Families who bake Belgian waffles at home want two thick ones at a time, evenly baked, without batter on the worktop. We need an electric waffle maker for the kitchen counter, about 60,000 a year, sold where 230 V earthed sockets for CEE 7/7 plugs are fitted.

The user chooses between off and five batters, sets the browning, pours and shuts the lid. The machine then counts down visibly and sounds at the end; the user can restart the count or add a little time. Batter rises as it bakes, and the waffle must still come out equally thick from front to back. Overrun has to stay on the machine, where a finger in a cloth can wipe it up. The lid stays open by itself while waffles are taken out. For storage it is held shut, and people will then carry the machine by its handle.

| Need | Target or limit |
|---|---|
| Waffles per bake | 2, each at least 90 mm square and 20 mm thick |
| Rise of the batter | at least 4 mm, thickness even within 1 mm |
| Overrun caught | at least 75 mL |
| Size, shut, without cord | at most 320 wide, 330 deep, 160 mm high |
| Height while opening | under a wall cupboard 450 mm above the worktop |
| Mass | at most 4 kg |
| Input | at most 1,000 W at 230 V, 50 Hz |
| Carried by the handle, held shut | 40 N |
| Push on the handle, lid open, body held | 25 N |
| Pull on the cord | 60 N |
| Safety, including grip temperature | IEC 60335-1 and 60335-2-9 |

---

**What the loads come to**

I measure from the centre of the machine, y to the back. The lid's pins are at y = 118 and the grip at y = −140.

- Carrying: 40 N at the grip acts 258 mm from the pins. The lock holds at 218 mm, so it sees 40 × 258 / 218 = 47 N.
- Open lid: 25 N acts 260 mm from the pins, which gives 6.5 Nm on the lid's stops.
- Heat: I set the plates to 190 °C. Whatever touches them must live with that.

**Where the two waffles and their overrun go**

| Question | Option | Result |
|---|---|---|
| Placing two waffles | one behind the other | another 106 mm of depth, about 406 mm: over 330 |
| | one above the other | another level like the lower plate, 35 mm: about 172 mm high, over 160 |
| | **side by side** | 284.5 mm wide, fits |
| Rising batter | one rear hinge | a 4.7 mm rise at mid-plate leaves 106 × 4.7 / 118 = 4.2 mm difference front to back |
| | **two axes** | the plate can rise level |
| Overrun | drip tray below | batter first runs over the controls |
| | **moat in the lower plate** | caught beside the cavities |

The cavities are 21 mm deep and narrow to about 102 × 104 mm at the floor. The upper floor lies 2 mm higher, so a waffle is 23 mm thick. Each cavity has 25 studs above and below, 8.5 mm high, which leaves 6 mm of waffle between opposite tips.

The moat is 18.5 to 20 mm wide along its sides and 9 mm deep, with 8 mm radii for a finger. Its middle line is about 770 mm long and its section about 140 mm², so it holds roughly 100 mL. The plate's rim hangs 2 mm over a lip of the housing, so anything that passes the moat runs off outside.

**A lid that can rise level and opens as one piece**

Two hinge arms turn on 6 mm pins at the back. The upper plate hangs on a second axis, a 6 mm shaft 68 mm in front of the pins. When the arms rise 4° and the plate turns back 4°, it lifts 68 × sin 4° = 4.7 mm and stays level. Then its back rim meets the arms.

Lifting the handle tips the plate against a finger on each arm, and everything swings together. The lid stops at 100°, 10° past upright, so its weight holds it there. At the stops, 6.5 Nm at a 9 mm radius is 720 N, or 360 N a side. Each contact is about 2 × 7.6 mm, so the pressure is 24 MPa, which die-cast aluminium carries easily: it yields near 160 MPa cold and 110 MPa at plate heat.

**Holding it shut**

A hook in the left handle arm swings down into a catch in the lower plate. The pull runs from the handle straight into the lower plate. The nose reaches 3 mm behind the catch's face. At the hook's 8.9 × 4.2 mm neck, 47 N acting 3.1 mm off centre gives about 7 MPa with the direct pull, little for glass-filled PPS, which breaks above 150 MPa cold, even if the sharp inner corner triples the stress.

A spring and plunger press on a cam at the hook's hub, so the hook is held at either end of its 100° swing. At 3.5 N/mm the spring gives 3.0 × 3.5 = 10.5 N with the hook folded and 7.1 × 3.5 = 25 N on the cam's crest.

**Heat where it is wanted**

A 480 W tubular heater lies behind the lower plate and a 420 W one behind the upper: 900 W, or 3.9 A. Each lies in a cast groove whose lips are rolled down on it. A heater cast into the metal would have to go through the coating line with the plate; this one goes in afterwards.

A thermistor on the lower plate governs a two-pole relay (not drawn on the power board yet), which parts both heaters from the mains; a 190 °C thermostat also limits the upper one. Each plate has its own thermal fuse. I choose 257 °C fuses because they may be held at 220 °C, above the plate's working temperature.

The lower plate stands on four 8 mm steatite spacers over a steel shield, with the power board below. Air enters through 14 slots in the tray and leaves through 17 at the back, above the shield. The lid's wires cross the hinge in a steel conduit with a slack loop.

**Controls behind a wiped front**

A stainless band wraps the front and sides. Behind it one holder carries control board, window and button rings. The left dial has six positions 45° apart: off and five batters. The right one sets browning. A tilt switch in the right handle arm reports the shut lid and starts the count.

**Pieces, materials and processes**

At 60,000 a year, dies and moulds are justified for every shaped piece.

| Pieces | Material | Process and what it asks |
|---|---|---|
| Baking plates | aluminium A380, PTFE | die-cast, drilled, coated; even walls, cored studs, draft |
| Hinge arms | A380 | die-cast, reamed, powder-coated; open below |
| Handle arms, housing | phenolic, painted | moulded; pockets along the pull, slides for the housing's front and rear openings |
| Lock, plunger, catch | PPS-GF40 | injection-moulded |
| Tray, holder | PBT-GF30 V0 | injection-moulded; cored bosses |
| Cord clamp | PA6 V0 | injection-moulded |
| Band, top cover | stainless 304 | blanked, formed, pierced, brushed; one thickness, 0.6 mm |
| Shields, bracket, saddles | galvanised steel | pierced and blanked, folded where needed |
| Grip bar | stainless 304 tube, 17 × 0.8 mm | sawn, notched, polished |
| Hinge pins, their screws | stainless 304 | cold-headed; threads tapped or rolled |
| Shaft, cover straps, lock spring | stainless 304 | sawn; blanked and folded; coiled |
| Circuit boards | FR4 | etched, populated, soldered |
| Knobs, buttons | ABS, chrome-plated | injection-moulded; hollow backs |
| Window, light rings | polycarbonate | injection-moulded |

Heaters, fuses, thermostat, sensors, display, switches, terminal block, cord and plug, grommets and screws are bought.

**Order of assembly**

1. Roll the heaters into the plates. Fit fuse, thermistor, earth lead and catch to the lower one.
2. Lower the housing over the upturned plate. Join control board and holder to the lower shield, and screw that to the plate through the spacers.
3. Build the handle with its lock; the two arms trap the grip bar when they are screwed to the upper plate.
4. Join the hinge arms with their shaft and the cross bracket, saddle the shaft to the upper plate, wire the lid and fit the cover.
5. Pin the lid to the lower plate and clip the conduit into the base.
6. Press in the rings with their buttons inside, and the window; push the knobs on their shafts, then fit the band.
7. Fit power board and cord to the tray, connect them and screw the tray on.

**Check against the brief**

| Target | Verdict |
|---|---|
| Two waffles, 90 mm square, 20 mm thick | met: at least 102 mm square, 23 mm thick; even baking to be tested |
| Rise 4 mm, even within 1 mm | travel met, 4.7 mm; evenness not shown, as nothing forces both turns to be equal: the lid's balance about the shaft is to be worked out, then tested with batter |
| Overrun 75 mL | met: about 100 mL |
| Shut size | met: 284.5 wide, about 300 deep with the conduit's loop, 136.5 mm high |
| Under a 450 mm cupboard | met: the grip passes at 98 + 260 + 9 = 367 mm |
| Stays open | met: stops at 100° |
| Controls | met but for the sound: off, five batters, browning, countdown, two buttons; a buzzer has yet to be placed on the control board and its loudness tested |
| 4 kg | estimated at 3.2 kg; to be weighed |
| 1,000 W | met: 900 W |
| Carrying, 40 N | hook met, about 7 MPa; whole handle to be tested |
| Push, 25 N | stops met, 24 MPa; whole lid to be tested |
| Cord pull, 60 N | to be tested |
| IEC 60335, grip temperature | to be tested |

**Trade-offs that stay open**

- The handle arms are screwed to the hot plate. I estimate 180 °C at their roots, so they are specified in a mineral-filled phenolic for 200 °C. That margin rests on my estimate: measure the roots and run a life test; if either fails, the posts need insulating pads.
- The top cover stands unsealed in the upper plate's rim. Two notches drain that well backward into the moat. Whether a spill can still wet the terminals must be tried; if so, the cover needs a seal.
- Galvanised sheet is marginal so near the plates; aluminised sheet would last better, and the shields, bracket and saddles must change to it before release.
- The lower shield may reach 130 °C where it rests on the tray's towers, about their limit. Measure it, and the air at the boards, on the first samples. Without a clear margin, the towers need heat breaks or the tray a more heat-resistant plastic.

design.py (build123d, millimetres) builds the pieces and their assembly, and ends with product, the parts list, where each made piece names the folder of its shop programs. Part 1 of 2:

FILE: design.py
"""Two-slice electric Belgian waffle maker: floating lid, overflow moat, timer and storage lock."""
from functools import cache
from math import acos, atan2, cos, dist, radians, sin, tan

from build123d import *


# Outlines are (half width, half depth, corner radius). Plates and lid are measured from the shoulder, lid shut.
WALL, CORNER_R = 2.5, 1.2
SHOULDER_Z = 86
GUIDE_D, GUIDE_HOLE, NEST_PLAY = 2.8, 3.3, 0.25  # pins and nests place the inner pieces before they are screwed
LID_OPEN, LID_STOP, FLOAT = 25, 100, 4  # degrees

# Waffle grid and heaters, measured from the floor between the studs
VOLTS, LOWER_WATTS, UPPER_WATTS = 230, 480, 420
PITCH, FIRST_STUD, STUD, STUD_H, STUD_SLOPE = 20.5, 14.25, 15, 8.5, 22
HEATER_D, HEATER_DEPTH, HEATER_BEND, HEATER_END = 6.5, 7, 12, 50
HEATER_X, HEATER_Y, TAIL_X = FIRST_STUD + 3.5 * PITCH, 1.5 * PITCH, FIRST_STUD + PITCH / 2
TERMINAL_Y, GATE_LAND = 59, 1.2
LUG_T, BARREL_Z, WASHER_T, FUSE_END = 0.8, 1.8, 0.5, 16

# Lower plate
RIM, RIM_H = (137, 95.5, 39.5), 11
SKIRT_T, SKIRT_H = 2.9, 3.5  # the rim hangs over a lip of the housing
MOAT, MOAT_DEPTH, MOAT_R = (133, 91.5, 35.5), 9, 8
SHOULDER = (113, 73, 25)
CAVITY, CAVITY_DEPTH = (106.3, 53, 8), 21
LEGS, LEG_Z = [(x * HEATER_X, y * 47) for x in (-1, 1) for y in (-1, 1)], -35
BOSS_Z, FUSE_Y, NTC_Y, EARTH_Y = -33.5, 8, -14, 42
CATCH_X, CATCH_Y, CATCH_TOP = -64.5, -101, -1.3

# Upper plate and cover
LAND, LID_RIM_Z, APRON_X = 2, 12.5, 81
LID_WELL = (108, 68, 20)
COVER, COVER_Z, COVER_TOP, COVER_LEAN, CROWN_R, SKIN = (107.3, 67.3, 19.3), 10, 37, 16, 1100, 0.6
COVER_SCREWS, STRAP_Z = [(x * 86.5, y * 62.5) for x in (-1, 1) for y in (-1, 1)], 8
LID_BOSSES, LID_BOSS_Z = [(-65.5, -PITCH / 2), (65.5, -PITCH / 2), (0, 1)], 15
LID_GUIDES = [(x * (TAIL_X + PITCH), -PITCH / 2) for x in (-1, 1)]
THERMOSTAT_Y, THERMOSTAT_Z, THERMOSTAT_H, THERMOSTAT_TAB, STUD_L = -14, 13, 11, 14, 5
LID_FUSE_Y, LID_FUSE_Z, DRAIN_X = 18, 12.5, 40
LID_HOLE_X, LID_HOLE_Z, GROMMET_D = -17, 23, 12
CLIP_T, CLIP_W, CLIP_REACH = 0.6, 6, 9
LID_CLIP, LID_CLIP_Z = (LID_HOLE_X + CLIP_REACH, 56.5), 17.2

# Hinge
HINGE_X, PIN_Y, PIN_Z, PIN_D, PIN_HEAD = 67.5, 118, 12, 6, (11, 1.8)
PIN_SCREW_L, PIN_SCREW_KEY = 7, (2, 1.3)
ARM_W, FORK_R, LUG_R, STOP_R = 20, 8.5, 7, 10.5
ARM_NOSE, ARM_TOP, ARM_SCREWS = 8.5, 25, (16, 24)
SHAFT_Y, SHAFT_Z, SHAFT_D, SHAFT_L = 50, 19, 6, 158
SADDLE_X, SADDLE_SPAN = 53.4, 15
# The plate's back rim meets the arms' undersides at the end of the float
ARM_UNDER = SHAFT_Z + (LID_WELL[1] + WALL - SHAFT_Y) * sin(radians(FLOAT)) + (LID_RIM_Z - SHAFT_Z) * cos(radians(FLOAT))

# Handle and lock
GRIP_Y, GRIP_Z, GRIP_D, GRIP_WALL, GRIP_X = -140, 41.8, 17, 0.8, 56.3
GRIP_L, GRIP_BORE, KEY_W, KEY_L, KEY_ANGLE = 2 * GRIP_X - 0.1, GRIP_D - 2 * GRIP_WALL, 2.5, 5, 65
ROOT_Y, ROOT_X, POST_X, POST_Y, POST_T = -57, 81.6, 69, -64, 5
POST_SCREWS, SENSOR_AT = [(-74, 17.5), (-74, 25.5), (74, 17.5), (64.5, 26)], (74, 27)
SENSOR = Pos(SENSOR_AT[0], POST_Y, SENSOR_AT[1]) * Rot(105, 0, 0)  # the tilt switch dips 15 degrees when the lid is shut
SENSOR_D, SENSOR_SPAN = 4.8, (13, 22.5)  # it lies deep in the arm, away from the hot post
SPIGOT_D, SPIGOT_L = GRIP_BORE - 0.15, 12
LOCK_Y, LOCK_Z, LOCK_SWING, LOCK_W, LOCK_T = -98, 26.2, 100, 9.4, 4.4
LOCK_PIN, LOCK_EYE, CATCH_BACK, CATCH_FEET = (2.5, 18), 2.8, (9.6, 10.1), 2.8
HUB_R, CAM_CENTRE, CAM_R = 3.4, (3.2, 0.2), 5.3
LOCK_HEEL, LOCK_KNEE, KNEE_R = (7.4, 7), (1.9, -22.7), 2.2  # the lever's back runs straight from heel to knee
LOCK_HOOK = [(-1.8, -23.2), (-3, -24.4), (-3, -30.8), (-0.9, -30.8), (0, -31.4), (0, -32), (-3, -35.4), (-7.2, -35.2), (-7.2, -21.5)]  # the nose has a lead-in
ELBOW_X, ELBOW_Z, RIB_X, RIB_ROOT, RIB_END = -16.4, -9, -12.9, (-2.3, -15.8), (-11.5, -30.2)
TAB_ROOT, TAB_TILT, TAB_T = (-1.2, -16.2), 37, 2.6
TAB = [(-24.2, 0), (-13, 0), (-11.5, -24.8), (-21.4, -24.8)]  # across, and along from its root
DETENT = Pos(CATCH_X, LOCK_Y, LOCK_Z) * Rot(-80, 0, 0)  # the plunger's axis, from the lock's pin backward
DETENT_D, DETENT_MOUTH, DETENT_DEPTH = 6, 8.3, 22.5
DETENT_TIP, DETENT_LIFT, PLUNGER_D, PLUNGER_L = 3.8, 4.1, DETENT_D - 0.15, 12
GATE_FLAT = 0.5  # keeps a gate's stub clear of the bore that the piece slides in
SPRING_WIRE, SPRING_D, SPRING_COILS, SPRING_FREE = 0.8, 5.6, 9, 18
SPRING_L = DETENT_MOUTH + DETENT_DEPTH - DETENT_TIP - PLUNGER_L

# Base
BAND, BAND_Z, BAND_TOP, BAND_LEAN, BAND_END = (142, 107, 45.6), 19, 61.5, 3.5, 60
EDGE_BREAK = 0.2  # brushed on the band's ends and round its window
BAND_OPENING, PEG_D, PEG_HOLE = (134, 99, 27), 2.9, 3.2
PEGS = [(x * 136.8, y) for x in (-1, 1) for y in (-45, 45)] + [(x * 40, -101.8) for x in (-1, 1)]
BAND_SCREW_Y, BAND_SCREW_Z = BAND_END - 6, BAND_TOP - 6.5
HOUSING_FOOT, SEAM_Z, HOUSING_TOP = BAND_Z + SKIN, BAND_TOP + 0.1, 74.5
HOUSING_WALL, NOTCH_X, NOTCH_Z, LIP_TOP, LIP_T = 3, 91, 59.5, 77, 1.4
OUTLETS, OUTLET_W, OUTLET_H, OUTLET_PITCH, OUTLET_Z = 17, 3, 14, 6, 53
COLUMN, COLUMN_Y = (11, 19, 4), 109.5
TOWERS, SHIELD_Z = [(x * 114, y * 58) for x in (-1, 1) for y in (-1, 1)], 42
TOWER_D, TOWER_COLLAR = 9.5, 6.5  # the collars enter the shield
MAINS_HOLE, SENSOR_HOLE = (0, 62), (-28, NTC_Y)  # in the shield, clear of the heater
FLOOR_Z, FOOT_Z, FOOT_X, FOOT_Y = 8, 1, 86, 46
PADS = [(x * 98, y * 76) for x in (-1, 1) for y in (-1, 1)] + [(x * HINGE_X, 118) for x in (-1, 1)]
CORD_X, CORD_Z, CORD_D, CLAMP_Y, CLAMP_SPAN = -30, 28, 6.5, 90, 16
CLAMP = (CLAMP_SPAN / 2 + 4, 4, 3)
BLOCK, BLOCK_Y, BLOCK_Z, BLOCK_PITCH = (14, 10, 1), 54, 17, 10
BLOCK_SCREWS = [(CORD_X + x * BLOCK_PITCH / 2, BLOCK_Y) for x in (-1, 1)]
CONDUIT_X, CONDUIT_D = 42, 9
CONDUIT_LOOP = (34, 145, 72)  # the crest of its slack loop behind the hinge, in which it bends gently as the lid swings
CONDUIT_Z, BASE_CLIP = SHIELD_Z - CLIP_T - CONDUIT_D / 2, (CONDUIT_X - CLIP_REACH, 93)
POWER, POWER_Z, BOARD_T = (50, 32, 2), 15, 1.6
POWER_HOLES, POWER_GUIDES = [(x * 45, y * 27) for x in (-1, 1) for y in (-1, 1)], [(x * 45, 18) for x in (-1, 1)]
POWER_PLUGS, MAINS_PITCH, SIGNAL_PITCH = {"mains": (-30, 24), "lower": (4, 24), "upper": (26, 24), "control": (31, -20)}, 7.92, 2.5

# Control panel, measured from the middle of the band's face, z outward
PANEL = Pos(0, -BAND[1], 41) * Rot(90, 0, 0)
KNOB_X, KNOB_D, KNOB_FRONT, EMBOSS_D, EMBOSS_H = 55, 22, 15, 32, 1.25
BUTTONS, BUTTON_D, RING_D, BUTTON_TRAVEL = [(81, 9.2), (81, -9.2)], 10.5, 13.4, 0.3
DISPLAY, DISPLAY_BEVEL = (27.4, 13.9, 2.2), 2
HOLDER_Z, BOARD_Z, FLANGE_Z = -4.1, -13, -18
HOLDER, WINDOW, RING_FLANGE, BUTTON_FLANGE, KNOB_BACK = (99, 20, 3), (35.5, 17.8, 2), 8.4, (6.2, -3.3), -2
KNOB_FLANGE, RING_SEAT, BUTTON_PLAY = 12.6, -1.6, 0.5
LAMP_R, SELECTOR_STEP = 7.2, 45
RING_SKIRT, WINDOW_PEG, TIGHT = 7.9, 3.5, 0.08  # both are pressed into the holder
WINDOW_PEGS, HOLDER_BOSSES = [(x * 33, 0) for x in (-1, 1)], [(x * 94, 14) for x in (-1, 1)]
HOLDER_GUIDES = [(x, y - 6.5) for x, y in HOLDER_BOSSES]
CONTROL, CONTROL_X = (81, 19, 2), 7
CONTROL_HOLES = [(x * 69, y * 14.5) for x in (-1, 1) for y in (-1, 1)]
CONTROL_PLUGS, DISPLAY_PINS_X = {"power": (17, -14), "thermistor": (-14, -14), "tilt": (1, -14)}, 27.5

# Sheet pieces: a flat outline, round holes (x, y, d), and a flange (angle, leg) folded up from the outline's open front
LOWER_SHIELD = dict(t=1, r=3, flange=(90, 17),
                    flange_holes=[(x, y - 3, d) for places, d in ((HOLDER_BOSSES, 3.9), (HOLDER_GUIDES, GUIDE_HOLE)) for x, y in places],
                    half=[(100, -87), (100, -70), (122, -70), (122, 70), (52, 70), (52, 99)],
                    holes=[(*p, 4.5) for p in LEGS] + [(*p, TOWER_COLLAR + 2 * NEST_PLAY) for p in TOWERS]
                    + [(*MAINS_HOLE, GROMMET_D), (*SENSOR_HOLE, GROMMET_D), (*BASE_CLIP, 2.3)])
UPPER_SHIELD = dict(t=0.5, r=2, holes=[(*p, 3.4) for p in LID_BOSSES] + [(*p, GUIDE_HOLE) for p in LID_GUIDES] + [(0, THERMOSTAT_Y, 20)],
                    half=[(93, -43), (93, 36), (80, 36), (80, 4), (55, 4), (55, 36), (22, 36), (22, 7)])
CROSS_BRACKET = dict(t=2, r=2, flange=(90, 6.5), half=[(75, ARM_NOSE + 0.5), (75, 29)],
                     holes=[(x * HINGE_X, y, 3.4) for x in (-1, 1) for y in ARM_SCREWS])
STRAP_T = 1.5
STRAP_BEND = COVER[0] - (STRAP_Z + 2 * STRAP_T - COVER_Z) * tan(radians(COVER_LEAN)) - (SKIN + 2 * STRAP_T) / cos(radians(COVER_LEAN))
COVER_STRAP = dict(t=STRAP_T, r=1.5, flange=(90 + COVER_LEAN, 11), holes=[(y, -x, 3.4) for x, y in COVER_SCREWS if x > 0],
                   half=[(40, -STRAP_BEND), (40, -100), (52, -100), (66.5, -90), (66.5, -82.5), (59, -82.5), (45, -94)])
SADDLE = dict(t=1.5, r=2, half=[(4, -11.5), (4, 11.5)], holes=[(0, y * SADDLE_SPAN / 2, 3.4) for y in (-1, 1)])

# Weld tabs that earth the band and the cover
TAB_L = 16
BAND_TAB, COVER_TAB = Pos(60, -96.5, BAND_Z + SKIN) * Rot(0, 0, 90), Pos(91.5, 46, STRAP_Z + STRAP_T) * Rot(0, 0, 180)

# Machined holes: (mouth, direction, diameter, depth, tapped)
UP, DOWN = (0, 0, 1), (0, 0, -1)
LOWER_HOLES = ([((*p, LEG_Z), UP, 4, 8.5, True) for p in LEGS] + [((0, EARTH_Y, BOSS_Z), UP, 4, 8.3, True)]
               + [((0, y, BOSS_Z), UP, 3, 6.5, True) for y in (NTC_Y, FUSE_Y - SADDLE_SPAN / 2, FUSE_Y + SADDLE_SPAN / 2)]
               + [((x * (HINGE_X + 4), PIN_Y, PIN_Z), (-x, 0, 0), PIN_D + 0.1, 10, False) for x in (-1, 1)])
UPPER_HOLES = ([((*p, LID_BOSS_Z), DOWN, 3, 6.5, True) for p in LID_BOSSES] + [((0, EARTH_Y, LID_BOSS_Z), DOWN, 4, 8.3, True)]
               + [((x * SADDLE_X, SHAFT_Y + y * SADDLE_SPAN / 2, SHAFT_Z + SHAFT_D / 2), DOWN, 3, 6.5, True) for x in (-1, 1) for y in (-1, 1)]
               + [((0, LID_FUSE_Y + y * SADDLE_SPAN / 2, LID_FUSE_Z), DOWN, 3, 6.5, True) for y in (-1, 1)]
               + [((0, THERMOSTAT_Y, THERMOSTAT_Z), DOWN, 4, STUD_L + 1.3, True), ((*LID_CLIP, LID_CLIP_Z), DOWN, 3, 6.5, True)]
               + [((*p, LAND), UP, 3.4, 8, False) for p in COVER_SCREWS]
               + [((x, POST_Y - 0.5, z), (0, 1, 0), 3.9, 7.5, False) for x, z in POST_SCREWS]
               + [((SENSOR_AT[0], POST_Y - 0.5, SENSOR_AT[1]), (0, 1, 0), 3.4, 7.5, False)])
ARM_HOLES = ([((-ARM_W / 2, y, z), (1, 0, 0), d + 0.1, ARM_W + 2, False) for y, z, d in ((PIN_Y, PIN_Z, PIN_D), (SHAFT_Y, SHAFT_Z, SHAFT_D))]
             + [((0, y, ARM_TOP), DOWN, 3, 7.5, True) for y in ARM_SCREWS])
LEFT_ARM_HOLES = [((-GRIP_X, LOCK_Y, LOCK_Z), (-1, 0, 0), LOCK_PIN[0], LOCK_PIN[1] + 0.2, False),
                  (tuple((DETENT * Pos(0, 0, DETENT_MOUTH - 0.5)).position), tuple(DETENT.z_axis.direction), DETENT_D, DETENT_DEPTH + 0.5, False)]
RIGHT_ARM_HOLES = [(tuple((SENSOR * Pos(0, 0, -1)).position), tuple(SENSOR.z_axis.direction), SENSOR_D + 0.2, SENSOR_SPAN[1] + 1.1, False)]
PIN_L = ARM_W + 0.3
PIN_HOLES = [((0, 0, -PIN_L), UP, 3, 9, True)]
THREAD_PITCH = {3: 0.5, 4: 0.7}

CUT, KEEP = Mode.SUBTRACT, Mode.INTERSECT


def slope(degrees):
    return tan(radians(degrees))


def inset(outline, by):
    return tuple(size - by for size in outline)


def tangent(point, centre, r, way):
    """Where a line from the point touches the circle."""
    angle = atan2(point[1] - centre[1], point[0] - centre[0]) + way * acos(r / dist(point, centre))
    return centre[0] + r * cos(angle), centre[1] + r * sin(angle)


def stack(*rows, ruled=True):
    """A loft through rounded rectangles: rows of (z, outline) or (z, outline, y of its middle)."""
    with BuildPart() as body:
        for z, (a, b, r), *y in rows:
            with BuildSketch(Plane(origin=(0, sum(y), z))):
                RectangleRounded(2 * a, 2 * b, r)
        loft(ruled=ruled)
    return body.part


def slab(outline, z0, z1, draft=0):
    """The outline at z0, run to z1 and narrowed by the draft."""
    return stack((z0, outline), (z1, inset(outline, abs(z1 - z0) * slope(draft))))


def rim(outline, z0, z1, draft):
    """A drafted rim with an upright land at the parting, where the gate is trimmed off."""
    return stack((z0, outline), (z0 + GATE_LAND, inset(outline, 0.03)), (z1, inset(outline, (z1 - z0) * slope(draft))))


def peg(d, z0, z1, draft=0):
    """A round of diameter d at z0, run to z1 and narrowed by the draft."""
    return turned((0, z0), (d / 2, z0), (d / 2 - abs(z1 - z0) * slope(draft), z1), (0, z1))


def tube(d, bore, z0, z1):
    return turned((bore / 2, z0), (d / 2, z0), (d / 2, z1), (bore / 2, z1))


def boss(d, top, floor):
    """A drafted round with a fillet at its root."""
    way = 1 if top > floor else -1
    with BuildPart() as body:
        add([peg(d, top, floor, -1), peg(d + 2 * abs(top - floor) * slope(1) + 1.8, floor, floor - way * 0.2)])
        fillet(body.faces().filter_by(Plane.XY).sort_by(Axis.Z)[1].inner_wires()[0].edges(), 0.8)
    return body.part


def guide(seat, floor, through):
    """A pin that rises from the floor through the sheet or board that lies at seat, with a lead-in."""
    way, r = 1 if seat > floor else -1, GUIDE_D / 2
    neck = seat + way * (through + 0.5)
    return turned((0, floor), (r + abs(seat - floor) * slope(1.5), floor), (r, seat), (r - 0.05, neck), (r - 0.5, neck + way), (0, neck + way))


def creases(body):
    """The edges at which two faces meet at an angle."""
    normals = {}
    for face in body.faces():
        for edge in face.edges():
            normals.setdefault(edge, []).append(face.normal_at(edge @ 0.5))
    return [edge for edge, pair in normals.items() if pair[0].get_angle(pair[-1]) > 15]


def turned(*profile):
    with BuildPart() as body:
        with BuildSketch(Plane.XZ):
            Polygon(*profile, align=None)
        revolve(axis=Axis.Z)
    return body.part


def across(profile, width):
    """A side profile (y, z), run across x."""
    with BuildPart() as body:
        with BuildSketch(Plane.YZ):
            Polygon(*profile, align=None)
        extrude(amount=width / 2, both=True)
    return body.part


def drill_depth(d, depth, tapped):
    return depth + 2 * THREAD_PITCH[d] if tapped else depth


def bore(mouth, way, d, depth, tapped):
    r, end = (d - THREAD_PITCH[d] if tapped else d) / 2, drill_depth(d, depth, tapped)
    step = [(r, depth), (r, end)] if tapped else []
    return Plane(origin=mouth, z_dir=way) * turned((0, 0), (d / 2, 0), (d / 2, depth), *step, (0, end + r * slope(31)))


def drilled(blank, holes):
    with BuildPart() as piece:
        add(blank)
        if holes:
            add([bore(*hole) for hole in holes], mode=CUT)
    return piece.part


def outline_of(sheet):
    return sheet["half"] + [(-x, y) for x, y in reversed(sheet["half"])]


def sheet_piece(sheet):
    t, (width, front) = sheet["t"], sheet["half"][0]
    with BuildPart() as piece:
        with BuildSketch():
            with BuildLine():
                edge = FilletPolyline(*outline_of(sheet), radius=sheet["r"], close="flange" not in sheet)
                if "flange" in sheet:
                    Line(edge @ 0, edge @ 1)
            make_face()
            for x, y, d in sheet["holes"]:
                with Locations((x, y)):
                    Circle(d / 2, mode=CUT)
        extrude(amount=t)
        if "flange" in sheet:
            angle, leg = sheet["flange"]
            fold = Axis((0, front, 2 * t), (-1, 0, 0))  # inside radius: one thickness
            revolve(piece.faces().sort_by(Axis.Y)[0], fold, angle)
            with BuildSketch(Plane(Pos(0, front, 2 * t) * Rot(-angle, 0, 0) * Pos(0, 0, -2 * t))) as flange:
                Rectangle(2 * width, leg, align=(Align.CENTER, Align.MAX))
                fillet(flange.vertices().group_by(Axis.Y)[0], sheet["r"])
                for x, up, d in sheet.get("flange_holes", []):
                    with Locations((x, -up)):
                        Circle(d / 2, mode=CUT)
            extrude(amount=t)
    return piece.part


# ---------------------------------------------------------------- plates

@cache
def stud(wall, corner_r):
    """One stud, or with a wall the core behind it."""
    z0 = -WALL if wall else 0
    with BuildPart() as body:
        with BuildSketch(Plane.XY.offset(z0)):
            size = STUD - 2 * z0 * slope(STUD_SLOPE) - 2 * wall / cos(radians(STUD_SLOPE))
            Rectangle(size, size)
        extrude(amount=STUD_H - wall - z0, taper=STUD_SLOPE)
        slanted = lambda: [e for e in body.edges() if abs((e % 0).Z) > 0.5 and e.length > STUD_H / 2]
        edges = sorted(slanted(), key=lambda e: e.center().X + e.center().Y)
        fillet(edges[:3], 1.2)
        fillet(max(slanted(), key=lambda e: e.center().X + e.center().Y), corner_r)
        if not wall:
            fillet(body.edges().group_by(Axis.Z)[-1], 0.8)
            Box(STUD + 2, STUD + 2, 0.2, align=(Align.CENTER, Align.CENTER, Align.MAX))
            fillet(body.faces().filter_by(Plane.XY).sort_by(Axis.Z)[1].inner_wires()[0].edges(), 0.8)
    return body.part


@cache
def studs(wall=0):
    """Two fields of 5 x 5; the four outer corners are rounder."""
    places = [(side, i, j) for side in (-1, 1) for i in range(5) for j in range(-2, 3)]
    turn = {(1, 2): 0, (-1, 2): 90, (-1, -2): 180, (1, -2): 270}
    return [Pos(side * (FIRST_STUD + i * PITCH), j * PITCH) * Rot(0, 0, turn.get((side, j), 0))
            * stud(wall, 5 - wall if i == 4 and abs(j) == 2 else 1.2) for side, i, j in places]


def along_heater(section, end):
    """A section (x across, y up from the grid's floor) swept along the heater's loop."""
    half = [(TAIL_X, end), (TAIL_X, HEATER_Y), (HEATER_X, HEATER_Y), (HEATER_X, -HEATER_Y)]
    with BuildPart() as body:
        with BuildLine():
            FilletPolyline(*half, *[(-x, y) for x, y in reversed(half)], radius=HEATER_BEND)
        with BuildSketch(Plane(origin=(TAIL_X, end, 0), x_dir=(1, 0, 0), z_dir=(0, -1, 0))):
            add(section)
        sweep()
    return body.part

@cache
def channel(staked):
    """The rib that carries a heater. Cast with a wide groove, its lips are rolled down on the tube along the whole loop."""
    r = HEATER_D / 2 + (0 if staked else 0.2)
    centre = HEATER_D / 2 - HEATER_DEPTH - r
    lip = [(5.3, -9.25), (3.6, -10.9), (1.5, -10.9), (1.5, centre)] if staked else [(5.1, -13.3), (3.8, -13.3), (r, centre)]
    half = [(6.1, STUD_H - 2), *lip]
    with BuildSketch() as section:
        Polygon(*[(-x, y) for x, y in half], *reversed(half), align=None)
        with Locations((0, centre)):
            Circle(r, mode=CUT)
    return along_heater(section.sketch, HEATER_Y + HEATER_BEND + 2)


def cradle(top, foot):
    """A post with a groove across its end. What lies in it reaches top, 0.2 proud, so that a saddle squeezes it."""
    way = 1 if top > foot else -1
    with BuildPart() as post:
        add(slab((3.1, SADDLE_SPAN / 2 + 3.3, 3), top - 0.2 * way, foot, -1.5))
        with BuildSketch(Plane.YZ):
            with Locations((0, top - way * SHAFT_D / 2)):
                Circle(SHAFT_D / 2)
                Polygon((-SHAFT_D / 2, 0), (SHAFT_D / 2, 0), (SHAFT_D / 2 + 0.2, 4 * way), (-SHAFT_D / 2 - 0.2, 4 * way), align=None)
        extrude(amount=5, both=True, mode=CUT)
    return post.part


def moat(wall, top):
    """The moat, or with a wall the metal under it."""
    with BuildPart() as ring:
        add(slab(inset(MOAT, -wall - top * slope(5)), top, -MOAT_DEPTH - wall, 5))
        add(slab(inset(SHOULDER, wall + top * slope(5)), top, -MOAT_DEPTH - wall, -5), mode=CUT)
        fillet(ring.edges().group_by(Axis.Z)[0], MOAT_R + wall)
    return ring.part


@cache
def hinge_lug():
    """A lug on its hollow foot. The step behind the eye stops the open lid."""
    stop = [(PIN_Y + r * sin(radians(LID_STOP)), PIN_Z + r * cos(radians(LID_STOP))) for r in (LUG_R + 0.2, STOP_R - 0.5)]
    toe, eye = (PIN_Y - 16, -3), (PIN_Y, PIN_Z)
    with BuildPart() as lug:
        with BuildSketch(Plane.YZ):
            with Locations(eye):
                Circle(LUG_R)
            Polygon(toe, (stop[1][0] + 0.4, -3), stop[1], stop[0], tangent(stop[0], eye, LUG_R, 1), tangent(toe, eye, LUG_R, -1), align=None)
        extrude(amount=5, both=True)
        with Locations((0, PIN_Y)):
            add(slab((4.25, 20, 1), -3, PIN_Z + LUG_R + 1, 2), mode=KEEP)
        with Locations((0, COLUMN_Y + 1)):
            add(slab((10.3, 18.5, 3), -RIM_H, -2, 3))
        with Locations((0, COLUMN_Y + 2)):
            add(slab((7.8, 15, 2), -RIM_H, -2 - WALL, 4), mode=CUT)
        with Locations((0, PIN_Y)):
            add(slab((2, 7.5, 1.5), -2 - WALL, 5, 3.5), mode=CUT)
    return lug.part


def catch_seat():
    """The T-shaped recess that the catch slides up into."""
    with BuildPart() as seat:
        with Locations((CATCH_X, CATCH_Y)):
            add(slab((8.6, 6, 1), -RIM_H - 1, CATCH_TOP, 2.5))
        with Locations((CATCH_X, CATCH_Y + 5.8)):
            add(slab((10.2, 1.45, 0.8), -RIM_H - 1, CATCH_TOP, 2))
    return seat.part


def gridded(body, grid, ribs):
    """Adds the studs to a plate, and cores them from behind wherever no rib or boss stands."""
    with BuildPart() as cores:
        add([grid * s for s in studs(2.2)])
        add(ribs, mode=CUT)
    with BuildPart() as plate:
        add([body] + [grid * s for s in studs()])
        add(cores.part, mode=CUT)
    return plate.part


def make_lower_plate(staked=True, holes=LOWER_HOLES):
    floor, grid = -CAVITY_DEPTH, Pos(0, 0, -CAVITY_DEPTH)
    ribs = [grid * channel(staked), *[Pos(*p) * peg(8, LEG_Z, floor + STUD_H, -1.5) for p in LEGS]]
    with BuildPart() as plate:
        add(rim(RIM, -RIM_H, 0, 8))
        fillet(plate.edges().group_by(Axis.Z)[-1], 0.8)
        with Locations((CATCH_X, CATCH_Y + 6)):  # boss of the catch
            add(stack((-RIM_H, (14.5, 6, 5.5)), (-1, (14, 5.6, 5.2)), (2, (10, 4.6, 3))))
        add([Pos(x * HINGE_X, 0) * hinge_lug() for x in (-1, 1)])
        add(slab(inset(RIM, SKIRT_T), -RIM_H, SKIRT_H - RIM_H, 3), mode=CUT)
        add([moat(WALL, -1.5), slab(inset(CAVITY, -WALL), -1, floor - WALL, 3)])
        with BuildSketch(Plane.XY.offset(SKIRT_H - RIM_H)) as pockets:  # under the wide shoulders
            RectangleRounded(*(2 * v for v in inset(SHOULDER, 2)[:2]), SHOULDER[2] - 2)
            Rectangle(300, 2 * (CAVITY[1] + 3), mode=CUT)
            fillet([v for v in pockets.vertices() if abs(v.Y) < CAVITY[1] + 4], 2)
        extrude(amount=RIM_H - SKIRT_H - WALL, taper=5, mode=CUT)
        add([catch_seat(), moat(0, 3)], mode=CUT)
        add([*ribs, Pos(0, FUSE_Y) * cradle(BOSS_Z, floor),
             Pos(0, EARTH_Y) * peg(8, BOSS_Z, floor, -2), Pos(0, NTC_Y) * peg(6.5, BOSS_Z, floor, -2)])
        add(slab(CAVITY, 0, floor, 3), mode=CUT)
        add(slab((2.8, CAVITY[1] + 2, 1.5), floor, -0.5, 3.5))  # divider
    return gridded(drilled(plate.part, holes), grid, ribs)


def make_upper_plate(staked=True, holes=UPPER_HOLES):
    grid = Pos(0, 0, LAND) * Rot(0, 180, 0)
    ribs = [grid * channel(staked), *[Pos(*p) * peg(6.5, LID_BOSS_Z, LAND - STUD_H, -1.5) for p in LID_BOSSES],
            *[Pos(*p) * guide(LID_BOSS_Z, LAND, UPPER_SHIELD["t"]) for p in LID_GUIDES],
            *[Pos(x * SADDLE_X, SHAFT_Y) * cradle(SHAFT_Z + SHAFT_D / 2, LAND - STUD_H) for x in (-1, 1)]]
    with BuildPart() as bead:
        add(stack((LAND, inset(CAVITY, -2.5)), (0, inset(CAVITY, -1.4))))
        add(stack((LAND, inset(CAVITY, 0.8)), (0, inset(CAVITY, -0.2))), mode=CUT)
        add(slab((0.9, CAVITY[1], 0.8), LAND, LAND - 0.8, 20))  # score line between the waffles
    with BuildPart() as plate:
        add(rim(SHOULDER, LAND, LID_RIM_Z, 13))
        add(stack((LAND, (APRON_X, 3.4, 1), -73.4), (LID_RIM_Z, (APRON_X - 0.5, 1.8, 1), -71.5)))  # apron
        add(slab(LID_WELL, LID_RIM_Z, LAND + WALL, 3), mode=CUT)
        with Locations(*[(x * DRAIN_X, LID_WELL[1] + 2) for x in (-1, 1)]):  # the well drains into the moat
            add(slab((1.5, 6, 0.5), LAND + WALL, LID_RIM_Z + 1, -3), mode=CUT)
        add([Pos(0, THERMOSTAT_Y) * peg(9, THERMOSTAT_Z, LAND, -2), Pos(0, LID_FUSE_Y) * cradle(LID_FUSE_Z, LAND), Pos(*LID_CLIP) * peg(6.5, LID_CLIP_Z, LAND, -1.5)])
        add([*ribs, Pos(0, EARTH_Y) * peg(8, LID_BOSS_Z, LAND, -2), *[Pos(*p) * peg(6.5, STRAP_Z, LAND, -3) for p in COVER_SCREWS],
             *[Pos(x * POST_X, POST_Y + POST_T / 2) * slab((9, POST_T / 2 - 0.2, 1), 30.2, LAND, -1) for x in (-1, 1)]])
        split(bisect_by=Plane.XY.offset(LAND), keep=Keep.TOP)
        drip_lip = stack((LAND, (APRON_X, 1.1, 1)), (0, (APRON_X - 0.6, 0.95, 0.8)), (-1.5, (APRON_X - 2.5, 0.75, 0.6)))
        add([bead.part, Pos(0, -75.7) * drip_lip])
    return gridded(drilled(plate.part, holes), grid, ribs)


def make_heater():
    with BuildSketch() as tube:
        with Locations((0, -HEATER_DEPTH)):
            Circle(HEATER_D / 2)
    with BuildPart() as heater:
        add(along_heater(tube.sketch, HEATER_END))
        with Locations(*[Pos(x * TAIL_X, 0, -HEATER_DEPTH) * Rot(-90, 0, 0) for x in (-1, 1)]):
            add(peg(4.5, HEATER_END, HEATER_END + 3))
            add(peg(2, HEATER_END, TERMINAL_Y))
    return heater.part


# ---------------------------------------------------------------- hinge

ARM_BELLY = [(ARM_NOSE, LAND + WALL), (ARM_NOSE + 3, LAND + WALL), (ARM_NOSE + 4, ARM_UNDER), (PIN_Y - 18, ARM_UNDER),
             tangent((PIN_Y - 18, ARM_UNDER), (PIN_Y, PIN_Z), FORK_R, 1)]
ARM_BACK = [(PIN_Y, PIN_Z + STOP_R), (PIN_Y - 40, ARM_TOP)]


def arm_hollow():
    roof = [(y, z - WALL) for y, z in (*ARM_BACK, (29, ARM_TOP))] + [(28.5, 19), (ARM_NOSE + 4.4, 19), ARM_BELLY[2], (ARM_NOSE + 4, 0)]
    with BuildPart() as hollow:
        with Locations((0, 50)):
            add(slab((7.6, 50, 2), 2, ARM_TOP, 2))
        with Locations((0, PIN_Y)):
            add(slab((4.5, 25, 2), 2, ARM_TOP, 1.5))
        add(across([(PIN_Y + 20, 0), (PIN_Y + 20, 30), (PIN_Y, 30), *roof], ARM_W), mode=KEEP)
    return hollow.part


def arm_casting():
    """A channel, open below: finger at the front, fork at the back. The end of its web is the lid's stop."""
    with BuildPart() as arm:
        with BuildSketch(Plane.YZ):
            Polygon(*ARM_BELLY, tangent(ARM_BACK[0], (PIN_Y, PIN_Z), FORK_R, -1), *ARM_BACK, (ARM_NOSE + 0.7, ARM_TOP), align=None)
            with Locations((PIN_Y, PIN_Z)):
                Circle(FORK_R)
        extrude(amount=ARM_W, both=True)
        with Locations((0, 70)):
            add(slab((ARM_W / 2, 70, 2), PIN_Z - FORK_R - 0.1, ARM_TOP + 1, 1), mode=KEEP)
        add(arm_hollow(), mode=CUT)
    return arm.part


def make_hinge_arm():
    return drilled(arm_casting(), ARM_HOLES)


def head_profile():
    d, h = PIN_HEAD
    return [(d / 2, 0), (d / 2, 0.6), (d / 2 - 1.5, h), (0, h)]


def make_hinge_pin():
    return drilled(turned((0, -PIN_L), (PIN_D / 2, -PIN_L), (PIN_D / 2, 0), *head_profile()), PIN_HOLES)


def make_pin_screw():
    with BuildPart() as screw:
        add(turned((0, -PIN_SCREW_L), (1.5, -PIN_SCREW_L), (1.5, 0), *head_profile()))
        with BuildSketch(Plane.XY.offset(PIN_HEAD[1])):
            RegularPolygon(PIN_SCREW_KEY[0] / 2, 6, major_radius=False)
        extrude(amount=-PIN_SCREW_KEY[1], mode=CUT)
    return screw.part


def make_shaft():
    with BuildPart() as shaft:
        Cylinder(SHAFT_D / 2, SHAFT_L, rotation=(0, 90, 0))
    return shaft.part


def make_saddle():
    return sheet_piece(SADDLE)


def make_cross_bracket():
    return sheet_piece(CROSS_BRACKET)


# ---------------------------------------------------------------- lid

LID_HOLE = Pos(LID_HOLE_X, COVER[1] - (LID_HOLE_Z - COVER_Z) * slope(COVER_LEAN), LID_HOLE_Z) * Rot(COVER_LEAN - 90, 0, 0)
HANDLE_GAP = (GRIP_X - 0.3, ROOT_X + 0.3, ROOT_Y + 0.3)
ARM_GAP = (HINGE_X - ARM_W / 2 - 1, HINGE_X + ARM_W / 2 + 1, ARM_TOP + 1)


def cover_form(depth, foot):
    """The crowned shape of the cover, so far under its outer face, from the height foot."""
    grow = (COVER_Z - foot) * slope(COVER_LEAN) - depth / cos(radians(COVER_LEAN))
    with BuildPart() as form:
        add(slab(inset(COVER, -grow), foot, COVER_TOP + 2, COVER_LEAN))
        with Locations((0, 0, COVER_TOP - CROWN_R)):
            Sphere(CROWN_R - depth, rotation=(90, 0, 0), mode=KEEP)
        fillet(form.faces().filter_by(GeomType.SPHERE)[0].edges(), 6 - depth)
    return form.part


def make_top_cover():
    with BuildPart() as cover:
        add(cover_form(0, COVER_Z))
        add(cover_form(SKIN, COVER_Z - 1), mode=CUT)
        for side in (-1, 1):
            x0, x1, y = HANDLE_GAP
            with Locations((side * (x0 + x1) / 2, y - 10)):
                add(slab(((x1 - x0) / 2, 10, 0.5), 0, COVER_TOP), mode=CUT)
            x0, x1, z = ARM_GAP
            with Locations(Pos(side * (x0 + x1) / 2, 0, z - 10) * Rot(-90, 0, 0)):
                add(slab(((x1 - x0) / 2, 10, 1), 50, 80), mode=CUT)
        with Locations(LID_HOLE):
            Cylinder(GROMMET_D / 2, 4, mode=CUT)
    return cover.part


def make_cover_strap():
    return sheet_piece(COVER_STRAP)


def make_upper_shield():
    return sheet_piece(UPPER_SHIELD)


KEY_PLACE = Rot(90 + KEY_ANGLE, 0, 0)
LOCK_PLACE = Pos(CATCH_X, LOCK_Y, LOCK_Z) * Rot(-LOCK_SWING, 0, 0)
HANDLE_HEEL = (-73.5, LID_RIM_Z)


def post_seat(side):
    """The recess in an arm's root that fits over a post of the upper plate, with the holes for its screws."""
    with BuildPart() as seat:
        add(Pos(side * POST_X, POST_Y, 20) * Rot(89, 0, 0) * slab((9.7, 11.5, 0.5), 0, -10, -1))
        with Locations(*[Pos(x, POST_Y, z) * Rot(90, 0, 0) for x, z in POST_SCREWS if x * side > 0]):
            add(peg(3, -1, 11.6, 0.6))
    return seat.part


@cache
def handle_arm():
    """The right-hand arm without its pocket and seat."""
    grip, r, top = (GRIP_Y, GRIP_Z), GRIP_D / 2 + 0.2, (ROOT_Y + 3, 33.9)
    with BuildPart() as arm:
        with BuildSketch(Plane.YZ.offset(GRIP_X)):
            with BuildLine():
                ends = tangent(top, grip, r, 1), tangent(HANDLE_HEEL, grip, r, -1)
                Polyline(ends[1], HANDLE_HEEL, (top[0], LID_RIM_Z), top, ends[0])
                ThreePointArc(ends[0], (GRIP_Y - r, GRIP_Z), ends[1])
            make_face()
        extrude(amount=30, taper=2)
        split(bisect_by=Plane(origin=(ROOT_X, ROOT_Y, 0), z_dir=(1, -slope(5.3), 0)), keep=Keep.BOTTOM)
        chamfer([e for e in arm.faces().sort_by(Axis.X)[-1].edges() if e.center().Y < HANDLE_HEEL[0] and e.center().Z > LID_RIM_Z + 2], 2)
        split(bisect_by=Plane.XZ.offset(-ROOT_Y), keep=Keep.TOP)
        with Locations(Pos(0, GRIP_Y, GRIP_Z) * Rot(0, 90, 0)):  # the grip bar is trapped on the spigots of both arms, and keyed against turning
            tip = GRIP_X - SPIGOT_L
            add([peg(SPIGOT_D, GRIP_X, tip + 1, 0.55), peg(SPIGOT_D - 0.3, tip + 1, tip, 30)])
            add(peg(9.5, tip, GRIP_X + 12, 1.5), mode=CUT)
        with BuildSketch(Plane(Pos(GRIP_X, GRIP_Y, GRIP_Z) * KEY_PLACE).offset(6.5)):
            SlotOverall(2 * KEY_L - 0.4, KEY_W - 0.2)
        extrude(amount=GRIP_D / 2 - 6.6)
    return arm.part


def lock_back(z, under=0):
    """The point of the lever's back at z, or so far under it."""
    (y0, z0), (y1, z1) = LOCK_KNEE, LOCK_HEEL
    return y0 + (z - z0) * (y1 - y0) / (z1 - z0) - under, z


def handle_pocket(side):
    """The pocket under an arm. The left one takes the lock: the roof of the elbow's notch stops it folded, and a ledge over the cam stops it when it is down."""
    ledge = LOCK_Z + CAM_CENTRE[1] + CAM_R + 0.05
    boss = [(LOCK_Y - 1, 38.5), (LOCK_Y + 0.5, ledge), (LOCK_Y + 7.5, ledge), (LOCK_Y + 9, 22.8), (LOCK_Y + 11, 22.8), (-77, 24.5)]
    roof = ([(-130.5, 32), (-128, 43), (-79, 33)] if side > 0 else [(-139.5, 33), (-134, 36.5), (-132.5, 45), *boss]) + [(-74.3, 12)]
    front, back = roof[0][0], roof[-1][0]
    with BuildPart() as pocket:
        with Locations((-side * CATCH_X, (front + back) / 2)):
            add(slab((5.4, (back - front) / 2, 1.5), 10, 50, 1))
        add(across([(front, 5), *roof, (back, 5)], 200), mode=KEEP)
        if side < 0:
            add(LOCK_PLACE * Pos(-12, 0) * across([lock_back(-24.8, LOCK_T), (12, -24.8), (12, -1.5), lock_back(-7.5, LOCK_T)], 16))
    return pocket.part


def make_right_arm(holes=RIGHT_ARM_HOLES):
    with BuildPart() as arm:
        add(handle_arm())
        add([handle_pocket(1), post_seat(1)], mode=CUT)
    return drilled(arm.part, holes)


def make_left_arm(holes=LEFT_ARM_HOLES):
    with BuildPart() as arm:
        add(handle_arm())
        mirror(about=Plane.YZ, mode=Mode.REPLACE)
        add([handle_pocket(-1), post_seat(-1)], mode=CUT)
    return drilled(arm.part, holes)


def make_grip_bar():
    with BuildPart() as bar:
        with BuildSketch(Plane.YZ):
            Circle(GRIP_D / 2)
            Circle(GRIP_BORE / 2, mode=CUT)
        extrude(amount=GRIP_L / 2, both=True)
        with BuildSketch():
            with GridLocations(2 * GRIP_X, 0, 2, 1):
                SlotOverall(2 * KEY_L, KEY_W)
        extrude(amount=GRIP_D, mode=CUT)
    return bar.part


TAB_PLACE = Pos(0, *TAB_ROOT) * Rot(90 - TAB_TILT, 0, 0)

def make_lock():
    """Drawn engaged, about its pin. The plunger lies behind the cam's crest; once over it, at about 75 degrees, the cam's rise folds the lock away."""
    with BuildPart() as tab:
        with BuildSketch(TAB_PLACE) as face:
            Polygon(*TAB, align=None)
            fillet(face.vertices(), 1)
        extrude(amount=TAB_T / 2, both=True)
        fillet([e for f in tab.faces().sort_by(SortBy.AREA)[-2:] for e in f.edges()], 0.7)
    with BuildPart() as elbow:  # it runs out on the tab as a rib
        with BuildSketch(Plane.YZ) as side:
            Polygon(lock_back(ELBOW_Z), LOCK_KNEE, RIB_END, RIB_ROOT, lock_back(-15, LOCK_T), lock_back(ELBOW_Z + 0.2, LOCK_T), align=None)
            fillet(side.vertices().sort_by(Axis.X)[-2:], KNEE_R)
        extrude(amount=1 - ELBOW_X, both=True)
        split(bisect_by=Plane(origin=(ELBOW_X, 0, 0), z_dir=(1, -slope(2), 0)))
        fillet(elbow.faces().sort_by(Axis.X)[0].edges().sort_by(Axis.Y)[-1], KNEE_R - 0.2)
    with BuildPart() as beside_rib:
        add(across([(12, -23.2), lock_back(-23.6, LOCK_T), lock_back(0, LOCK_T), (-20, 0), (-20, -40), (12, -40)], 40))
        split(bisect_by=Plane(origin=(RIB_X, *TAB_ROOT), z_dir=(1, -slope(0.6), slope(4.8))))
    with BuildSketch() as cam:
        with Locations(CAM_CENTRE):
            Circle(CAM_R)
        Polygon((-6, 7), (-6, -6), lock_back(-6), LOCK_HEEL, align=None, mode=KEEP)
        fillet(cam.vertices().sort_by(Axis.Y)[-1], 0.8)
    with BuildPart() as lock:
        with BuildSketch(Plane.YZ):
            add(cam.sketch)
            Circle(HUB_R)
            Polygon(lock_back(0), lock_back(-20), *LOCK_HOOK, lock_back(-18, LOCK_T), lock_back(-6, LOCK_T), (-2, -2), align=None)
        extrude(amount=LOCK_W, both=True)
        add(Pos(0, 0, -17) * Rot(90, 0, 0) * slab((LOCK_W / 2, 30, 1), -LOCK_HEEL[0], 17, 1), mode=KEEP)
        add([elbow.part - beside_rib.part, tab.part])
        split(bisect_by=Plane(origin=(LOCK_W / 2, LOCK_HEEL[0], 0), z_dir=(-1, slope(1), 0)))
        Cylinder(LOCK_EYE / 2, 2 * LOCK_W, rotation=(0, 90, 0), mode=CUT)
    return lock.part


def make_lock_plunger():
    """Origin: its tip."""
    r = PLUNGER_D / 2 - 0.1
    with BuildPart() as plunger:
        with BuildSketch(Plane.XZ):
            with BuildLine():
                RadiusArc((0, 0), (r, r), -r)
                Polyline((r, r), (PLUNGER_D / 2, PLUNGER_L), (1.3, PLUNGER_L), (1.2, r), (0, r), (0, 0))
            make_face()
        revolve(axis=Axis.Z)
        split(bisect_by=Plane(origin=(PLUNGER_D / 2 - GATE_FLAT, 0, PLUNGER_L), z_dir=(-1, 0, slope(0.7))))
    return plunger.part


def make_lock_spring():
    return tube(SPRING_D, SPRING_D - 2 * SPRING_WIRE, 0, SPRING_L)


def make_catch():
    """Origin: the top of its back. The lock's nose hooks under the window's upper bar."""
    half, high = CATCH_BACK
    with BuildPart() as catch:
        with BuildSketch(Plane.XY.offset(1.8)) as face:
            Polygon((-8.4, -high), (8.4, -high), (8, 0), (-8, 0), align=None)
            fillet(face.vertices().group_by(Axis.Y)[-1], 2)
        extrude(amount=5, taper=0.6)
        with Locations((0, -high / 2)):
            add(slab((half, high / 2, 0.5), 0, 1.8))
        with Locations((-4.6, -9.9), (4.6, -9.9)):
            add(slab((1.6, 1.2, 0.5), CATCH_FEET, 6.8, 1))
        with Locations((0, -5.5)):
            add(slab((5.8, 3, 1), 6.8, 0, 1), mode=CUT)
            add(slab((7, 0.6, 0.3), 0, 2.5))
    return catch.part


# ---------------------------------------------------------------- base

def band_outline(z, depth=0):
    """The band's outline at the height z, so far under its face."""
    return BAND[0] - (z - BAND_Z) * slope(BAND_LEAN) - depth, BAND[1] - depth, BAND[2] - depth


def band_form(depth, top):
    """The shape of the band with its embosses, so far under its outer face."""
    knob_run = (EMBOSS_D - KNOB_D) / 2 - 2
    shift = lambda run: depth * tan(atan2(EMBOSS_H, run) / 2)
    with BuildPart() as form:
        add(stack((BAND_Z + depth, band_outline(BAND_Z + depth, depth)), (top, band_outline(top, depth))))
        fillet(form.edges().group_by(Axis.Z)[0], 3 * SKIN - depth)
        with Locations(PANEL * Pos(0, 0, -depth)):
            r = EMBOSS_D / 2 - shift(knob_run)
            with GridLocations(2 * KNOB_X, 0, 2, 1):
                add(turned((0, 0), (r, 0), (r - knob_run, EMBOSS_H), (0, EMBOSS_H)))
            floor = inset(DISPLAY, -0.1 - shift(DISPLAY_BEVEL))
            add(stack((0, inset(floor, -DISPLAY_BEVEL)), (-EMBOSS_H, floor)), mode=CUT)
    return form.part


BAND_HOLES = [(x * KNOB_X, 0, KNOB_D + 1.4) for x in (-1, 1)] + [(*p, RING_D + 0.3) for p in BUTTONS]
BAND_SCREWS = [Pos(x * band_outline(BAND_SCREW_Z)[0], BAND_SCREW_Y, BAND_SCREW_Z) * Rot(0, x * (90 - BAND_LEAN), 0) for x in (-1, 1)]
HOUSING_HOLES = [(tuple(place.position), tuple(-place.z_axis.direction), 2.5, 7.2, False) for place in BAND_SCREWS]


def make_band():
    with BuildPart() as band:
        add(band_form(0, BAND_TOP))
        add(band_form(SKIN, BAND_TOP + 1), mode=CUT)
        split(bisect_by=Plane.XZ.offset(-BAND_END), keep=Keep.TOP)
        add(slab(BAND_OPENING, BAND_Z - 1, BAND_Z + 2), mode=CUT)
        fillet([e for e in band.edges().group_by(Axis.Y)[-1] if e.length > 20], EDGE_BREAK)
        with Locations(*PEGS):
            add(peg(PEG_HOLE, BAND_Z - 1, BAND_Z + 1), mode=CUT)
        with Locations(*BAND_SCREWS):
            Cylinder(1.6, 4, mode=CUT)
        with Locations(PANEL):
            add([slab(DISPLAY, -5, 5), slab(DISPLAY, -EMBOSS_H - EDGE_BREAK, 0, -45)], mode=CUT)
            for x, y, d in BAND_HOLES:
                with Locations((x, y)):
                    Cylinder(d / 2, 10, mode=CUT)
    return band.part


def housing_form(depth, foot, top, corner=0):
    """Wall, silver shoulder and the two columns under the hinge, so far under the outer face and rounded at the top. It is flush with the band."""
    a, b, r = band_outline(SEAM_Z, depth)
    seam = (SEAM_Z, (a, b - 0.3, r), -0.3)  # draft for the back wall
    with BuildPart() as form:
        add(stack((foot, band_outline(foot, depth)), seam))
        add(stack(seam, (68, (a - 1.1, b - 4.5 - depth / 5, r - 2.6)), (HOUSING_TOP, (a - 2.7, b - 11.7 - depth / 3, r - 6)), ruled=False))
        split(bisect_by=Plane.XY.offset(top), keep=Keep.BOTTOM)
        column = slab(inset(COLUMN, depth), min(HOUSING_TOP - depth, top), foot, -1)
        if corner:
            fillet(form.edges().group_by(Axis.Z)[-1], corner)
            column = column.fillet(0.9, column.edges().group_by(Axis.Z)[-1])
        with Locations(*[(x * HINGE_X, COLUMN_Y) for x in (-1, 1)]):
            add(column)
        if not depth:
            fillet([e for e in creases(form.part) if abs(abs(e.center().X) - HINGE_X) < COLUMN[0] + 2 and e.center().Y > 0 and abs((e % 0.5).Z) > 0.3], CORNER_R)
    return form.part


def band_seat():
    """The recess in which the band lies; the shoulder covers its top edge, and the back wall its ends."""
    levels = ((HOUSING_FOOT, 1.3), (HOUSING_FOOT + 2 * SKIN, 0), (SEAM_Z, 0))
    with BuildPart() as seat:
        add(slab((160, 125, 1), HOUSING_FOOT, SEAM_Z))
        add(stack(*[(z, band_outline(z, SKIN + 0.05 + bevel)) for z, bevel in levels]), mode=CUT)
        split(bisect_by=Plane.XZ.offset(-BAND_END - 0.2), keep=Keep.TOP)
    return seat.part


def panel_notch():
    return Pos(0, -BAND[1] - 45) * slab((NOTCH_X, 52, 1.5), BAND_Z, NOTCH_Z, 1)


REAR_HOLES = [Pos(x, BAND[1] - 0.2, z) * Rot(-90, 0, 0) for x, z in ((CORD_X, CORD_Z), (CONDUIT_X, CONDUIT_Z))]


def make_housing(holes=HOUSING_HOLES):
    deck, lip, shield_top = HOUSING_TOP - 2, inset(RIM, SKIRT_T + 0.5), SHIELD_Z + LOWER_SHIELD["t"]
    pads = [Pos(x * 138, BAND_SCREW_Y) * slab((7.5, 4.5, 2), BAND_SCREW_Z - 5, HOUSING_TOP, -1) for x in (-1, 1)]  # take the band's screws
    with BuildPart() as housing:
        add(housing_form(0, HOUSING_FOOT, HOUSING_TOP + 1))
        add(band_seat(), mode=CUT)
        add(housing_form(HOUSING_WALL, HOUSING_FOOT - 1, deck - WALL, CORNER_R) - pads, mode=CUT)
        add(slab(lip, HOUSING_TOP, LIP_TOP, 3))  # rises inside the plate's rim, so that spills run off outward
        add(slab(inset(lip, LIP_T + 0.1), LIP_TOP, deck, 3), mode=CUT)
        with BuildSketch(Plane.XY.offset(deck - WALL - 1)) as opening:  # leaves a ledge with four corner webs
            RectangleRounded(254, 172, 10)
            with Locations(*[(x * 1.12, y * 1.25) for x, y in TOWERS]):
                RectangleRounded(40, 42, 6, mode=CUT)
        extrude(amount=2 * WALL, mode=CUT)
        with Locations(*TOWERS):
            add([boss(TOWER_D, shield_top, deck - WALL), peg(TOWER_COLLAR, shield_top, SHIELD_Z + 0.2, 15)])
            add(peg(5, deck, SHIELD_Z + 15, 1), mode=CUT)
            add(peg(3.15, SHIELD_Z, SHIELD_Z + 15, 0.6), mode=CUT)
        add(panel_notch(), mode=CUT)
        with Locations(*REAR_HOLES):
            Cylinder(GROMMET_D / 2, 10, mode=CUT)
        with Locations(Pos(0, BAND[1], OUTLET_Z) * Rot(90, 0, 0)):  # warm air leaves above the shield
            with GridLocations(OUTLET_PITCH, 0, OUTLETS, 1):
                add(slab((OUTLET_W / 2, OUTLET_H / 2, 1.2), 0, 6, 2), mode=CUT)
        with Locations((0, BAND[1] - 1)):  # an eave over the outlets
            add(slab((OUTLETS * OUTLET_PITCH / 2 + 1, 3, 2.5), SEAM_Z, SEAM_Z + WALL, 25))
    return drilled(housing.part, holes)


def tray_form(depth):
    """The bevelled tray with its four feet and the heels under the columns, so far under the outer face."""
    bevel = lambda z: (z, inset(BAND, 0.3 + depth * 1.4 + max(BAND_Z - 1.5 - z, 0) + (BAND_Z - z) * slope(1)))
    with BuildPart() as form:
        add(stack(bevel(FOOT_Z + depth), bevel(BAND_Z - 1.5), bevel(BAND_Z)))
        for plane, half, high in ((Plane.YZ, FOOT_Y, FLOOR_Z - 0.5), (Plane.XZ, FOOT_X, FLOOR_Z)):  # arches between the feet
            with BuildSketch(plane) as arch:
                Trapezoid(2 * (half + 0.5 + 1.15 * depth), high + depth, 60, align=(Align.CENTER, Align.MIN))
                fillet(arch.vertices().group_by(Axis.Y)[-1], 7 + depth)
            extrude(amount=150, both=True, mode=CUT)
        if depth:
            fillet([e for e in creases(form.part) if e.center().Z < BAND_Z - 4], CORNER_R)
        heel = slab(inset((COLUMN[0] + 1, COLUMN[1] + 7, 8), depth), BAND_Z, FOOT_Z + depth, 10)
        with Locations(*[(x * HINGE_X, COLUMN_Y - 6) for x in (-1, 1)]):
            add(heel.fillet(CORNER_R, heel.edges().group_by(Axis.Z)[0]))
        if not depth:
            fillet([e for e in creases(form.part) if abs(abs(e.center().X) - HINGE_X) < COLUMN[0] + 1 and e.center().Y > 0 and FLOOR_Z - 1 < e.center().Z < BAND_Z - 0.1], CORNER_R)
    return form.part


VENTS = [(side * (66 + 7 * i), 0) for side in (-1, 1) for i in range(7)]


def backstops(foot):
    """Two ribs that take a push on the controls from the holder's lower edge."""
    return [Pos(x * 89, -93.5) * slab((1, 3, 0.8), 24, foot, -1) for x in (-1, 1)]


def nest(outline, span, seat, floor):
    """Two bosses, span apart, whose ribs rise round the piece that is screwed to them."""
    a, b = outline[0] + 2, outline[1] + 2
    with BuildPart() as body:
        for side in (-1, 1):
            add(Pos(side * span / 2, 0) * slab((0.7, b, 0.5), seat + 1.5, floor - 0.2, -0.7))
            add(Pos(side * (a + span / 2) / 2, 0) * slab(((a - span / 2) / 2, 0.7, 0.5), seat + 1.5, floor - 0.2, -0.7))
        add(slab(inset(outline, -NEST_PLAY), seat, seat + 2, -15), mode=CUT)
        with GridLocations(span, 0, 2, 1):
            add(boss(6, seat, floor))
    return body.part


def make_tray():
    floor, cord_seat = FLOOR_Z + WALL, CORD_Z - 1
    with BuildPart() as tray:
        add(tray_form(0))
        add(tray_form(WALL) - [Pos(*p) * peg(4, BAND_Z, FLOOR_Z, -1) for p in PEGS] - backstops(FOOT_Z), mode=CUT)
        add(backstops(BAND_Z))
        with Locations(*TOWERS):
            add(boss(11.5, SHIELD_Z, FOOT_Z + WALL))
            add(peg(7.5, SHIELD_Z - WALL, FOOT_Z, -1), mode=CUT)
            add(peg(3.9, SHIELD_Z, SHIELD_Z - WALL), mode=CUT)
        with Locations(*PEGS):  # they enter the band's flange
            add(peg(PEG_D, BAND_Z, BAND_Z + 1.8, 12))
        with Locations(*POWER_HOLES):
            add(boss(6, POWER_Z, floor))
            add(peg(2.4, POWER_Z, floor - 1, 0.6), mode=CUT)
        with Locations(*POWER_GUIDES):
            add(guide(POWER_Z, floor, BOARD_T))
        add(Pos(CORD_X, BLOCK_Y) * nest(BLOCK, BLOCK_PITCH, BLOCK_Z, floor))
        with Locations(*BLOCK_SCREWS):
            add(peg(2.4, BLOCK_Z, floor - 1, 0.6), mode=CUT)
        with Locations((CORD_X, CLAMP_Y)):
            add([slab((1.2, CLAMP[1], 0.8), CORD_Z - CORD_D / 2 + 0.5, floor, -0.7), nest(CLAMP, CLAMP_SPAN, cord_seat, floor)])
            with GridLocations(CLAMP_SPAN, 0, 2, 1):
                add(peg(2.4, cord_seat, floor, 0.6), mode=CUT)
        with Locations(*VENTS):
            add(slab((1.5, 28, 1.4), FLOOR_Z - 1, floor + 1), mode=CUT)
    return tray.part


def cord_groove(length):
    return Pos(0, 0, 0.5) * Rot(90, 0, 0) * peg(CORD_D, -length / 2, length / 2)


def make_cord_clamp():
    """A bridge that squeezes the cord onto the tray's rib, by 1 mm in all."""
    with BuildPart() as clamp:
        add(slab(CLAMP, 0, 2.5, 2))
        add(slab((5, 3.5, 1), 2, 6.2, 3))
        add(cord_groove(10), mode=CUT)
        with GridLocations(CLAMP_SPAN, 0, 2, 1):
            Cylinder(1.6, 6, mode=CUT)
    return clamp.part

def make_lower_shield():
    return sheet_piece(LOWER_SHIELD)
